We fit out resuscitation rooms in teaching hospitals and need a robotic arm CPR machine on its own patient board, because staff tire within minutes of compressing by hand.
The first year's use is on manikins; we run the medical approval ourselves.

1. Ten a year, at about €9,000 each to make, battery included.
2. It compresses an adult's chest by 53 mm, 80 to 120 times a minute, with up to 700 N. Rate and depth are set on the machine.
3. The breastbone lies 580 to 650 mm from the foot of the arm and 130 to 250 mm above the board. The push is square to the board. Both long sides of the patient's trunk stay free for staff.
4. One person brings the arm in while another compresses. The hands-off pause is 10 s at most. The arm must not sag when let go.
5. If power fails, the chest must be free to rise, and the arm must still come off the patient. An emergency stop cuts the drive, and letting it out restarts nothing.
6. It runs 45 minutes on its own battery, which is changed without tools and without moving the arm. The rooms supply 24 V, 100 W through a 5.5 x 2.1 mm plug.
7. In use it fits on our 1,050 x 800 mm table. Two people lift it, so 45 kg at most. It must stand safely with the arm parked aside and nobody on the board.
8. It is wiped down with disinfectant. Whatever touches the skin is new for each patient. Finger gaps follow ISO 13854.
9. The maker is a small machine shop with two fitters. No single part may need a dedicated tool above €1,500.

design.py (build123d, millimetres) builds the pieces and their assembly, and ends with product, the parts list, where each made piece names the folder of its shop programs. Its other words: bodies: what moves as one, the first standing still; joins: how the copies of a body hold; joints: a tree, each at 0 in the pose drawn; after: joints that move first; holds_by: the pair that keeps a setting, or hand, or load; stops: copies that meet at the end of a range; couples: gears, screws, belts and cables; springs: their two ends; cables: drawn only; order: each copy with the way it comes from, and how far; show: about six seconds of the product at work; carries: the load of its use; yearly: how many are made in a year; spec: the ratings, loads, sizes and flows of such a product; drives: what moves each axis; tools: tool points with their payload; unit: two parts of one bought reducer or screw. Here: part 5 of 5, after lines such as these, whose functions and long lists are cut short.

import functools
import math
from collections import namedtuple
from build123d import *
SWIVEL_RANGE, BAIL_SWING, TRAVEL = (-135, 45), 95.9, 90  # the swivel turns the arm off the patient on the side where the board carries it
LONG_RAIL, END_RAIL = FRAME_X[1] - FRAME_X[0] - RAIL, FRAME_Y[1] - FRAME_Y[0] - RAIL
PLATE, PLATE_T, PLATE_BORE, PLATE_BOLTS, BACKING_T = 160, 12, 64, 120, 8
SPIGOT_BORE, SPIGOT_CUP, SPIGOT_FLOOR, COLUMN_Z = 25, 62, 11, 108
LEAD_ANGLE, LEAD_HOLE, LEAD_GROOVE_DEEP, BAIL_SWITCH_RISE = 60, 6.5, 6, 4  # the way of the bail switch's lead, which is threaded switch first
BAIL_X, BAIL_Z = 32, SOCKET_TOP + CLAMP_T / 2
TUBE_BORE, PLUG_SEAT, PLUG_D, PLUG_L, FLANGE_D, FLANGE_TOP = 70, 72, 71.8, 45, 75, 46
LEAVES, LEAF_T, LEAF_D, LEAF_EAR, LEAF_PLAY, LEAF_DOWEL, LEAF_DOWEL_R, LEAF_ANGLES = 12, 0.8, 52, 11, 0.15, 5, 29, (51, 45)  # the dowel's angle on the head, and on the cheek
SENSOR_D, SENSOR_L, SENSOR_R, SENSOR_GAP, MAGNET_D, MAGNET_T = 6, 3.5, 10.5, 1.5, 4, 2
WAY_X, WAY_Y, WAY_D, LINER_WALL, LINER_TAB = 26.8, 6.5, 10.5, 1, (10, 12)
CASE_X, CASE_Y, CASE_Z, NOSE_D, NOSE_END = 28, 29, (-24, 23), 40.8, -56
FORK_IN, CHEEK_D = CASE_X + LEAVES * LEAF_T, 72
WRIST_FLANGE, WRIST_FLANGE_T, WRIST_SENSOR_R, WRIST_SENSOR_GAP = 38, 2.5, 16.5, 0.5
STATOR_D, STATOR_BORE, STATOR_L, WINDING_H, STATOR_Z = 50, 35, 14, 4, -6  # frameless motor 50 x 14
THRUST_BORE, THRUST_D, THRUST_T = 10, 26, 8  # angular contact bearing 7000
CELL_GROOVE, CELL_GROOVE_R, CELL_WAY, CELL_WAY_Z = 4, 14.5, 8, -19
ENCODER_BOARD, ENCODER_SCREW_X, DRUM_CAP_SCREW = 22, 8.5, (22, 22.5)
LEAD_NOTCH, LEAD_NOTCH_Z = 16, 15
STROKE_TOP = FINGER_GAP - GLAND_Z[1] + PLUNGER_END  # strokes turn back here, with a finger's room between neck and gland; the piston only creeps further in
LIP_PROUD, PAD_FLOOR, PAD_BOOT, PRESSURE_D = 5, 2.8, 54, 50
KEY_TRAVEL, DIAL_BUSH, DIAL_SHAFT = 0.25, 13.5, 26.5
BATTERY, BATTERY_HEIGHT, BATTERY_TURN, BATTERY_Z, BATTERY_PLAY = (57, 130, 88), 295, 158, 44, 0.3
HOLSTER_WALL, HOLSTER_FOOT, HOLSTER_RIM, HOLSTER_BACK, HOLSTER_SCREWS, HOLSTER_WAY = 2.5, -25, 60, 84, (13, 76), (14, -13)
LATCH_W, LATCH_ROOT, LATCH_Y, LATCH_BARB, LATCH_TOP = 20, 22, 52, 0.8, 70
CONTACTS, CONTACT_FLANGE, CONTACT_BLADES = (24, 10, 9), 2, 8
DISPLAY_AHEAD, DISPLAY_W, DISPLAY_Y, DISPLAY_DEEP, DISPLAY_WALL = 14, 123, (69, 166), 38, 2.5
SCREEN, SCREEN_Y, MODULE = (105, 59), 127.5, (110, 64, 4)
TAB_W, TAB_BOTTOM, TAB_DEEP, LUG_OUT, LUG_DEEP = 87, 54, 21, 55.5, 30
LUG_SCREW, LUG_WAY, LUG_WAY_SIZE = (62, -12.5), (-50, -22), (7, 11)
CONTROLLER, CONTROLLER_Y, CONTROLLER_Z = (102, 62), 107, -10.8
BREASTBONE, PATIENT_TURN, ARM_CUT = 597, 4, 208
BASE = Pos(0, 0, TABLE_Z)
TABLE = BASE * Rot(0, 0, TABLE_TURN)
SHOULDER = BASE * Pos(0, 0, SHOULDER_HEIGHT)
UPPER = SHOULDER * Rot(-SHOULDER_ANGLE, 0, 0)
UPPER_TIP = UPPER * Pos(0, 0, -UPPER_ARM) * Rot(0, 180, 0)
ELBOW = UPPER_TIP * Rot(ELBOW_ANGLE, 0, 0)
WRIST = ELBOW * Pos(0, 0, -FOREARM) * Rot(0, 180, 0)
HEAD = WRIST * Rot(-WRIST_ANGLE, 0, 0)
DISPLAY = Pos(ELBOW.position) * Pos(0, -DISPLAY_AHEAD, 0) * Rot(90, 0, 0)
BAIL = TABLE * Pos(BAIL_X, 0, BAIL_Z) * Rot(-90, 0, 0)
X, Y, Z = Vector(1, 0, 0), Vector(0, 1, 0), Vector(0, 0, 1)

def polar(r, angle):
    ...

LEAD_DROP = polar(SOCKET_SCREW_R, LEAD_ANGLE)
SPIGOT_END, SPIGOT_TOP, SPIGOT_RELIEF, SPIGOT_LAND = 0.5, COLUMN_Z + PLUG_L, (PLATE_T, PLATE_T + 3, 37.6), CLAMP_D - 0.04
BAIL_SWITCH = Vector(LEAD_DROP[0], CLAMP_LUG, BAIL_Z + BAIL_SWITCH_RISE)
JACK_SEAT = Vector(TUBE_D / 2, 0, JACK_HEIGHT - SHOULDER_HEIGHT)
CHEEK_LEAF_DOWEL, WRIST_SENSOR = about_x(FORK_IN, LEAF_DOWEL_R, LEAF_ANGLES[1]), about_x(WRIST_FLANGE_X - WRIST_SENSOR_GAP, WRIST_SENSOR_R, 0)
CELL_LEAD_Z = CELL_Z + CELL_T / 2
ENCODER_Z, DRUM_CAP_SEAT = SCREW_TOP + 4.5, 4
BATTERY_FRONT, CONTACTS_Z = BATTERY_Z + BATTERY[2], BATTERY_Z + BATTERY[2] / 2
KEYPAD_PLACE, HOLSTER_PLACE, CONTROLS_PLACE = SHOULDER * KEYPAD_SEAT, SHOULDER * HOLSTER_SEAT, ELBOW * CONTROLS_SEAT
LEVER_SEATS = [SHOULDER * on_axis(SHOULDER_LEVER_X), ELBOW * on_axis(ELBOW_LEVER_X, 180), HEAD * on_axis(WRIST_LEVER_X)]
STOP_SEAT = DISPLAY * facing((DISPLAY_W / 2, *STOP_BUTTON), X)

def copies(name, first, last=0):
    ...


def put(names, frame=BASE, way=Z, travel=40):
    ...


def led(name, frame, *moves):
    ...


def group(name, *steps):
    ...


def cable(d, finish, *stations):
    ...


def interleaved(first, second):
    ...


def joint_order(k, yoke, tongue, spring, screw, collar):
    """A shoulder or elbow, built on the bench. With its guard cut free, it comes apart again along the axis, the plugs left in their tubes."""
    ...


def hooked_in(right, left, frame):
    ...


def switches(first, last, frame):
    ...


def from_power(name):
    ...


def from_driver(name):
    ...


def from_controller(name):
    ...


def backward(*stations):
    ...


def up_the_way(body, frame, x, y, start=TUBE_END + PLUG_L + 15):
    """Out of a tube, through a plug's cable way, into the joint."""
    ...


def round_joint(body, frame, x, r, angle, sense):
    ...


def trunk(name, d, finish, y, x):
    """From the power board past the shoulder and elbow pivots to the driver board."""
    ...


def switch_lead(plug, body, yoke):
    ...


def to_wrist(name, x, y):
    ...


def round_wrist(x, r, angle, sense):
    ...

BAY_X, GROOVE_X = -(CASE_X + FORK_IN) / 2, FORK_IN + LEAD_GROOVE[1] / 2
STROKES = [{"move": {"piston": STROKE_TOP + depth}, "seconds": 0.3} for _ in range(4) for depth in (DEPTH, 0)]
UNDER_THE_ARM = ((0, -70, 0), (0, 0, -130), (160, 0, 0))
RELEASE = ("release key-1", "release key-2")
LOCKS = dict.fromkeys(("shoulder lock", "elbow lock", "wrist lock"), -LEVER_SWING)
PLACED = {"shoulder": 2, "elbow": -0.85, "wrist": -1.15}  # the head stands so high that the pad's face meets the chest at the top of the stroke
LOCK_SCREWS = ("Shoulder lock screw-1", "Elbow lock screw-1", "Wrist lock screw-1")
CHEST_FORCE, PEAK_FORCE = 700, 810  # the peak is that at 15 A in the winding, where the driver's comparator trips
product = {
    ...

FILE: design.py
    # Rails: the battery gives 25.9 V, 12 A at peak, through the power board's 15 A fuse. The supply socket takes 24 V, 4.2 A (100 W) to the pack's own charger, more than the machine draws.
    #   The logic rail (25.9 V, 2 A fuse) is switched by a transistor that the power key turns on and the processor holds. Power and driver board each make 5 V, 1 A from it.
    #   The motor rail (25.9 V, 12 A) passes a soft-start transistor and the stop relay (16 A at 30 V DC), one behind the other.
    # Stop button: its closed contact feeds the relay's coil, the soft-start transistor's gate and the gate drivers' 12 V, so it cuts the drive three times over without software.
    #   The Start key closes this loop, and the motor rail then holds it: letting the button out restarts nothing. The processor reads loop and rail, and arms the coil only if the rail was dead.
    #   The dropped relay lays 1 ohm across the bridge, which brakes the piston as the chest pushes it back.
    # Power cable (2 x 1.5 mm2, XT30): motor rail and return, to the driver board. Signal cable (6 cores): logic rail, bus, stop loop and return, to the driver board.
    # Display cable (7 cores): 5 V, bus and stop loop, on to the controller board, which feeds the screen by a flat cable.
    # Motor: three-phase bridge on the driver board, by the motor cable (3 x 1.5 mm2, MR30; 6.5 A rms, 15 A at most). A shunt under the bridge sees the winding's current;
    #   comparators turn the bridge off at 15 A, or at 850 N on the load cell. Hall sensors, encoder and load cell: inputs of the driver board, by a lead each, no two with the same plug.
    # Braking: what the pack does not take, a chopper on the driver board burns in 4.7 ohm, 15 W. It holds the motor rail under 32 V without software, also with the pack pulled out.
    # The pad is placed with the piston run out to the top of its stroke, and turns back there. Further in it only creeps, at 10 mm/s and 2 A (110 N), and stops if the encoder stalls:
    #   so it finds its zero on the buffer, and so the release keys, pressed together, draw the pad off the chest.
    # Lock switches: bail and shoulder report to the power board, elbow and wrist to the driver board, each to an analogue input. At the three levers the field tells how far
    #   the disc springs are squeezed, so a slack lock reads as open. No stroke starts unless all four are shut. The levers need no power.
    # Each cable is a bundle of single wires in a braided sleeve, tied to the liners' tabs, with slack behind each panel. The boards are lacquered;
    #   panels, lid and socket are bedded in sealant, and the bail switch's lead is potted in the socket
    "cables": [
        cable(5, "red rubber", ("column", HOLSTER_PLACE, (0, -CONTACTS[2], CONTACTS_Z), (0, -1, -1)), *[("column", HOLSTER_PLACE, (-2, HOLSTER_WAY[1], z), -Z) for z in (BATTERY_Z, TUBE_BORE / 2 - 2)], *backward(from_power("battery"))),
        cable(3, "black rubber", ("column", SHOULDER, JACK_SEAT - X * 13, -X), *[("column", HOLSTER_PLACE, (3, HOLSTER_WAY[1], z), Z) for z in (TUBE_BORE / 2 - 2, BATTERY_Z)], ("column", HOLSTER_PLACE, (8, -CONTACTS[2], CONTACTS_Z), (0, 1, 1))),
        trunk("power", 6, "black rubber", WAY_Y - 0.5, 27), trunk("signal", 5, "grey rubber", -WAY_Y, 34),
        cable(4, "grey rubber", from_driver("display"), *up_the_way("forearm", ELBOW, WAY_X - 1, -0.5), *[round_joint("forearm", ELBOW, 39, 23, a, 1) for a in (70, 140)],
              ("forearm", DISPLAY, (LUG_WAY[0], TAB_BOTTOM - 9, LUG_WAY[1]), Y), ("forearm", DISPLAY, (LUG_WAY[0], DISPLAY_Y[0] + 6, LUG_WAY[1]), Y), *backward(from_controller("display"))),
        cable(2.5, "red rubber", from_controller("stop"), ("forearm", STOP_SEAT, (0, 0, -28), Z)),
        cable(0.5, "orange plastic", from_controller("screen"), ("forearm", DISPLAY, (0, CONTROLLER_Y + CONTROLLER[1] / 2 + 5, CONTROLLER_Z - 4), (0, 1, 1)), ("forearm", DISPLAY, (0, SCREEN_Y + 22, -DISPLAY_WALL - MODULE[2]), Z)),
        switch_lead(from_power("shoulder lock"), "column", SHOULDER), switch_lead(from_driver("elbow lock"), "forearm", ELBOW),
        cable(1.6, "grey rubber", ("frame", TABLE, BAIL_SWITCH - Y * SENSOR_L, -Y), *[("frame", TABLE, (*LEAD_DROP, z), -Z) for z in (BAIL_Z - 2, PLATE_T)],
              *[("frame", TABLE, (*polar(r, LEAD_ANGLE), -LEAD_GROOVE_DEEP / 2), (*polar(-1, LEAD_ANGLE), 0)) for r in (PLATE_BORE / 2 - 3, SPIGOT_BORE / 2)],
              *[("column", BASE, (0, 0, z), Z) for z in (PLATE_T, SPIGOT_TOP)], *backward(from_power("bail lock"))),
        cable(1.6, "grey rubber", *to_wrist("wrist lock", WAY_X + 2, 0), ("forearm", WRIST, (FORK_IN - 1, 0, -48), (1, 0, 1)), *[("forearm", WRIST, (GROOVE_X, 0, z), Z) for z in (-40, -WRIST_SENSOR_R - 5)],
              ("forearm", WRIST, WRIST_SENSOR - X * SENSOR_L, X)),
        *[cable(d, finish, *to_wrist(name, -WAY_X - 1, y), round_wrist(BAY_X + x, 33, -30, -1), round_wrist(BAY_X + x, 24, -72, -1),
                ("head", HEAD, (-CASE_X, y, LEAD_NOTCH_Z + 4), X), ("head", HEAD, end, way))
          for name, d, finish, x, y, end, way in (("motor", 5, "orange rubber", 1.5, 3, (-19, 3, STATOR_Z + STATOR_L + WINDING_H), -Z), ("hall", 2, "blue rubber", -2.5, -0.2, (-20, -1, STATOR_Z + STATOR_L + WINDING_H), -Z),
                                                  ("encoder", 2, "grey rubber", 0, -2.3, (-ENCODER_BOARD / 2, -5, ENCODER_Z), X))],
        cable(2, "black rubber", *to_wrist("load cell", -WAY_X - 1, -4.4), round_wrist(BAY_X, 33, 40, 1), round_wrist(BAY_X - 2, 27, 100, 1), ("head", HEAD, (-CASE_X, 0, CELL_WAY_Z), X), ("head", HEAD, (-THRUST_D / 2, 0, CELL_LEAD_Z), X)),
    ],
    # Threads in metal get medium thread locker, but for the clamp and lock screws, the pad's, the self-locking nut and the nuts on tab washers.
    # The guide tube is tightened on the retainer with 40 N m, the plate bolts with 45. The discs go in dry, the swivel bearings packed with grease.
    "order": [
        group("near rail", put("Long rail-1"), put([*copies("Slot nut", 1, 3), *copies("Slot nut", 7, 8)], TABLE, X, LONG_RAIL), put("Corner block-1", TABLE, -X), put("Corner block-2", TABLE, X),
              put("Frame screw-1", TABLE, -X, 70), put("Frame screw-4", TABLE, X, 70)),
        group("far rail", put("Long rail-2"), put(copies("Slot nut", 4, 6), TABLE, X, LONG_RAIL), put("Corner block-4", TABLE, -X), put("Corner block-3", TABLE, X),
              put("Frame screw-8", TABLE, -X, 70), put("Frame screw-5", TABLE, X, 70)),
        group("feet", put("Levelling foot-1"), put("Foot nut-1")), *[group(f"foot {k}", put(f"Levelling foot-{k}"), put(f"Foot nut-{k}")) for k in (2, 3, 4)],
        group("bearer", put("Bearer-1"), put(["Backing plate-1", "Tail plate-1"], way=-Z), put(copies("Rivet nut", 1, 4))),
        group("head rail", put("Head rail-1"), put(copies("Slot nut", 9, 10), TABLE, Y, END_RAIL)), group("end rail", put("End rail-1"), put(copies("Slot nut", 11, 12), TABLE, Y, END_RAIL)),
        group("board", put("@near rail"), put("@head rail", TABLE, Y), put("@end rail", TABLE, Y), put(copies("Frame screw", 2, 3), TABLE, -Y, 70), put("@far rail", TABLE, Y), put(copies("Frame screw", 6, 7), TABLE, Y, 70),
              put("@feet", way=-Z), *[put(f"@foot {k}", way=-Z) for k in (2, 3, 4)], put("Table top-1"), put(copies("Slot screw", 1, 6)),
              put("@bearer", way=-Z, travel=60), put(copies("Slot screw", 9, 12), way=-Z), put(copies("Bearer screw", 1, 4)), put(copies("Plate sleeve", 1, 4), travel=70), put("Plate seal-1")),
        group("side rail", put("Side rail-1"), put("Rail bracket-1", TABLE, -X), put("Rail bracket-2", TABLE, X)),
        group("collar", put("Clamp collar-1"), put("Lock switch-4", TABLE, Y)),
        group("spigot", put("Spigot-1"), put("Swivel stop pin-1", way=-Z), put("@collar", way=-Z, travel=110), put("Swivel seal-1", way=-Z, travel=90), put("Taper cone-2", way=-Z, travel=90)),
        group("swivel", put("Socket-1"), put("Taper cup-1", way=-Z), put("Taper cup-2"), put(copies("Collar dowel", 1, 2)), put("@spigot", travel=120),
              put("Taper cone-1", way=-Z), put("Spigot tab washer-1", way=-Z), put("Spigot nut-1", way=-Z), put("Foot plate-1", way=-Z), put(copies("Socket screw", 1, 8), way=-Z)),
        group("stand", put("@board"), put("@side rail", TABLE, -Y), put(copies("Slot screw", 7, 8), TABLE, -Y, 80), put("@swivel"), put(copies("Plate bolt", 1, 4), travel=100), put(copies("Plate nut", 1, 4), way=-Z)),
        *joint_order(1, SHOULDER, UPPER, "Shoulder spring-1", LOCK_SCREWS[0], "Shoulder collar-1"),
        *joint_order(2, ELBOW, UPPER_TIP, "Elbow spring-1", LOCK_SCREWS[1], "Elbow collar-1"),
        group("screw", put("Ball screw-1"), put("Ball nut-1", HEAD, -Z, 150)),
        group("retainer", put("Retainer-1"), put("Buffer-1", way=-Z), put("Preload spring-1")),
        group("rotor", put("Rotor hub-1"), put("Rotor-1")),
        group("gland", put("Gland-1"), put("Plunger bush-1"), put("Wiper-1", way=-Z)),
        group("encoder", put("Drum cap-1"), put("Encoder-1", way=-Z), put(copies("Board screw", 11, 12), way=-Z)),
        group("head", put("Motor case-1"), put("Stator-1"), put("Load cell-1", way=-Z, travel=60), *[put([f"Screw bearing outer ring-{k}", f"Screw bearing inner ring-{k}"], way=-Z) for k in (2, 1)],
              put("@retainer", way=-Z), put("@screw", way=-Z, travel=90), led("Rotor key-1", HEAD, (4, 0, 0), (0, 0, 40)), put("@rotor", travel=60), put("Rotor nut-1"), put("Encoder magnet-1"),
              put("Plunger-1", way=-Z, travel=130), put("Glide ring-1", way=-Z, travel=160), put("Guide tube-1", way=-Z, travel=190), put("Guide pin-1", way=Y),
              put("Wrist drum-1", way=-Z, travel=260), put("Drum screw-1", way=Y), put("Piston tube-1", way=-Z, travel=190), put("@gland", way=-Z, travel=50), put("Neck-1", way=-Z),
              put("@encoder"), put(copies("Drum cap screw", 1, 2)), put("Wrist stop pin-1", way=-X), put("Wrist wave washer-1", way=-X), put("Leaf dowel-1", way=X),
              *[put(name, way=X) for name in interleaved(copies("Head leaf", 1, LEAVES // 2), copies("Cheek leaf", 1, LEAVES // 2))]),
        group("crosshead", put("Crosshead-1"), put(copies("Cheek dowel", 1, 2), way=X), put(copies("Cheek dowel", 3, 4), way=-X)),
        group("stop cheek", put("Stop cheek-1"), put("Wrist bush-2", way=X)),
        group("lock cheek", put("Lock cheek-1"), put(["Wrist bush-1", "Leaf dowel-2"], way=-X), put("Lock switch-3", way=-X)),
        group("wrist lock screw", put(LOCK_SCREWS[2]), put("Wrist lock magnet-1", way=-X)),
        group("wrist", put("@crosshead"), put("@stop cheek", way=-X), put(copies("Cheek screw", 3, 4), way=-X), put("@head", way=X, travel=110), put("@lock cheek", way=X), put(copies("Cheek screw", 1, 2), way=X),
              put("Wrist disc spring-1", way=X), put("@wrist lock screw", way=X)),
        group("power board", put("Power board-1"), *switches(1, 9, KEYPAD_PLACE)),
        group("keypad", put("Keypad panel-1"), put("@power board", KEYPAD_PLACE, -Z), put(copies("Board screw", 1, 3), KEYPAD_PLACE, -Z), put("Keypad film-1", KEYPAD_PLACE)),
        group("driver board", put("Driver board-1"), *switches(10, 11, CONTROLS_PLACE), *[put([f"Dial switch-{k}", f"Dial shaft-{k}"], CONTROLS_PLACE) for k in (1, 2)], put(copies("Dial seal", 1, 2), CONTROLS_PLACE)),
        group("controls", put("Control panel-1"), put("@driver board", CONTROLS_PLACE, -Z), put(copies("Board screw", 4, 6), CONTROLS_PLACE, -Z), put(copies("Dial", 1, 2), CONTROLS_PLACE), put("Release film-1", CONTROLS_PLACE)),
        group("holster", put("Battery holster-1"), put("Battery contacts-1", travel=90)),
        group("shoulder shell", put("Shoulder back shell-1"), put("Lock switch-1", SHOULDER, X)), group("elbow shell", put("Elbow upper shell-1"), put("Lock switch-2", ELBOW, X)),
        group("bail leg", put("Bail leg-2"), put("Magnet boss-1", BAIL, -Z), put("Lock magnet-3", BAIL, -Z)),
        group("controller", put("Controller board-1"), *switches(12, 15, DISPLAY)),
        group("display", put("Display case-1"), put("Screen-1", DISPLAY, -Z), put("@controller", DISPLAY, -Z), put(copies("Board screw", 7, 10), DISPLAY, -Z),
              put(["Stop switch-1", "Stop button-1"], way=X), led("Stop nut-1", DISPLAY, (-30, 0, 0), (0, 0, -40)), put("Menu film-1", DISPLAY)),
        put("@stand"), put("Column tube-1", travel=160), put("@joint 1", travel=60), put(copies("Tube screw", 1, 4), SHOULDER, Y),
        put("Upper arm tube-1", UPPER, -Z, 60), put("@joint 2", UPPER, -Z, 60), put(copies("Tube screw", 5, 8), UPPER, -Y),
        put("Forearm tube-1", ELBOW, -Z, 60), put("@wrist", ELBOW, -Z, 60), put(copies("Tube screw", 9, 12), ELBOW, -Y),
        put("@shoulder shell", SHOULDER, Y, 70), put("Post screw-1", SHOULDER, X), *hooked_in("Shoulder lever cap-1", "Shoulder cap-1", SHOULDER),
        led("Shoulder front shell-1", SHOULDER, *UNDER_THE_ARM), put(copies("Shell screw", 1, 4), SHOULDER, Y, 70),
        put("@elbow shell", ELBOW, Y, 70), put("Post screw-2", ELBOW, X), *hooked_in("Elbow cap-1", "Elbow lever cap-1", ELBOW),
        led("Elbow lower shell-1", ELBOW, *UNDER_THE_ARM), put(copies("Shell screw", 5, 8), ELBOW, -Y, 70), put("@display"), put("Display screw-1", way=X), put("Display screw-2", way=-X),
        put("Display lid-1", DISPLAY, -Z), put(copies("Lid screw", 1, 4), DISPLAY, -Z), put("Supply socket-1", SHOULDER, X), put("@holster", HOLSTER_PLACE), put(copies("Holster screw", 1, 2), HOLSTER_PLACE, travel=120),
        put("@keypad", KEYPAD_PLACE), put(copies("Panel screw", 1, 2), KEYPAD_PLACE), put("@controls", CONTROLS_PLACE), put(copies("Panel screw", 3, 4), CONTROLS_PLACE),
        put("Wrist upper shell-1", WRIST, Y, 60), led("Wrist lower shell-1", WRIST, *UNDER_THE_ARM), put("Right wrist cap-1", way=X), put("Wrist cap screw-1", way=X), put("Left wrist cap-1", way=-X), put("Wrist cap screw-2", way=-X),
        put(copies("Lever", 1, 3), way=X), *[put(f"Lever pin-{k}", place, Y) for k, place in enumerate(LEVER_SEATS, 1)],
        put("Clamp shim-1", BAIL, -Z), put("Clamp screw-1", BAIL, -Z, 150), put("Bail leg-1", BAIL, -Z), put("@bail leg", BAIL, Z), put(copies("Bail pin", 1, 2), BAIL, X), put("Bail bar-1", BAIL, -X), put("Bail screw-1", BAIL, -Z), put("Bail screw-2", BAIL, Z),
        put("Pressure plate-1", way=-Z), put("Suction pad-1", way=-Z), led("Battery-1", HOLSTER_PLACE, (0, LATCH_TOP + 2, 0), (0, 0, 60)), put("Manikin-1", TABLE * Rot(0, 0, PATIENT_TURN), -Y, 480),
    ],
    "show": [
        {"move": {**LOCKS, "bail": -BAIL_SWING}, "seconds": 0.5},
        {"move": {"shoulder": 32, "elbow": 20, "wrist": -52}, "seconds": 0.8},
        {"move": {"swivel": -50}, "seconds": 0.6}, {"move": {"swivel": 0, "piston": STROKE_TOP}, "seconds": 0.6},
        {"move": PLACED, "seconds": 0.8},
        {"move": {**dict.fromkeys([*LOCKS, "bail"], 0), "depth dial": 90}, "seconds": 0.5},
        {"move": {"start key-1": KEY_TRAVEL}, "seconds": 0.1}, {"move": {"start key-1": 0}, "seconds": 0.1},
        *STROKES,
        {"move": {**dict.fromkeys(RELEASE, KEY_TRAVEL), "piston": STROKE_TOP - LIP_PROUD}, "seconds": 0.5}, {"move": dict.fromkeys(RELEASE, 0), "seconds": 0.1},
    ],
    "spec": {"grams": 39000, "volts": 25.9, "watts": 90, "run_hours": 0.75,
             "work": [{"drive": "piston", "by": "motor", "out": "piston", "travel": TRAVEL, "newtons": CHEST_FORCE, "rated": PEAK_FORCE}]},
}
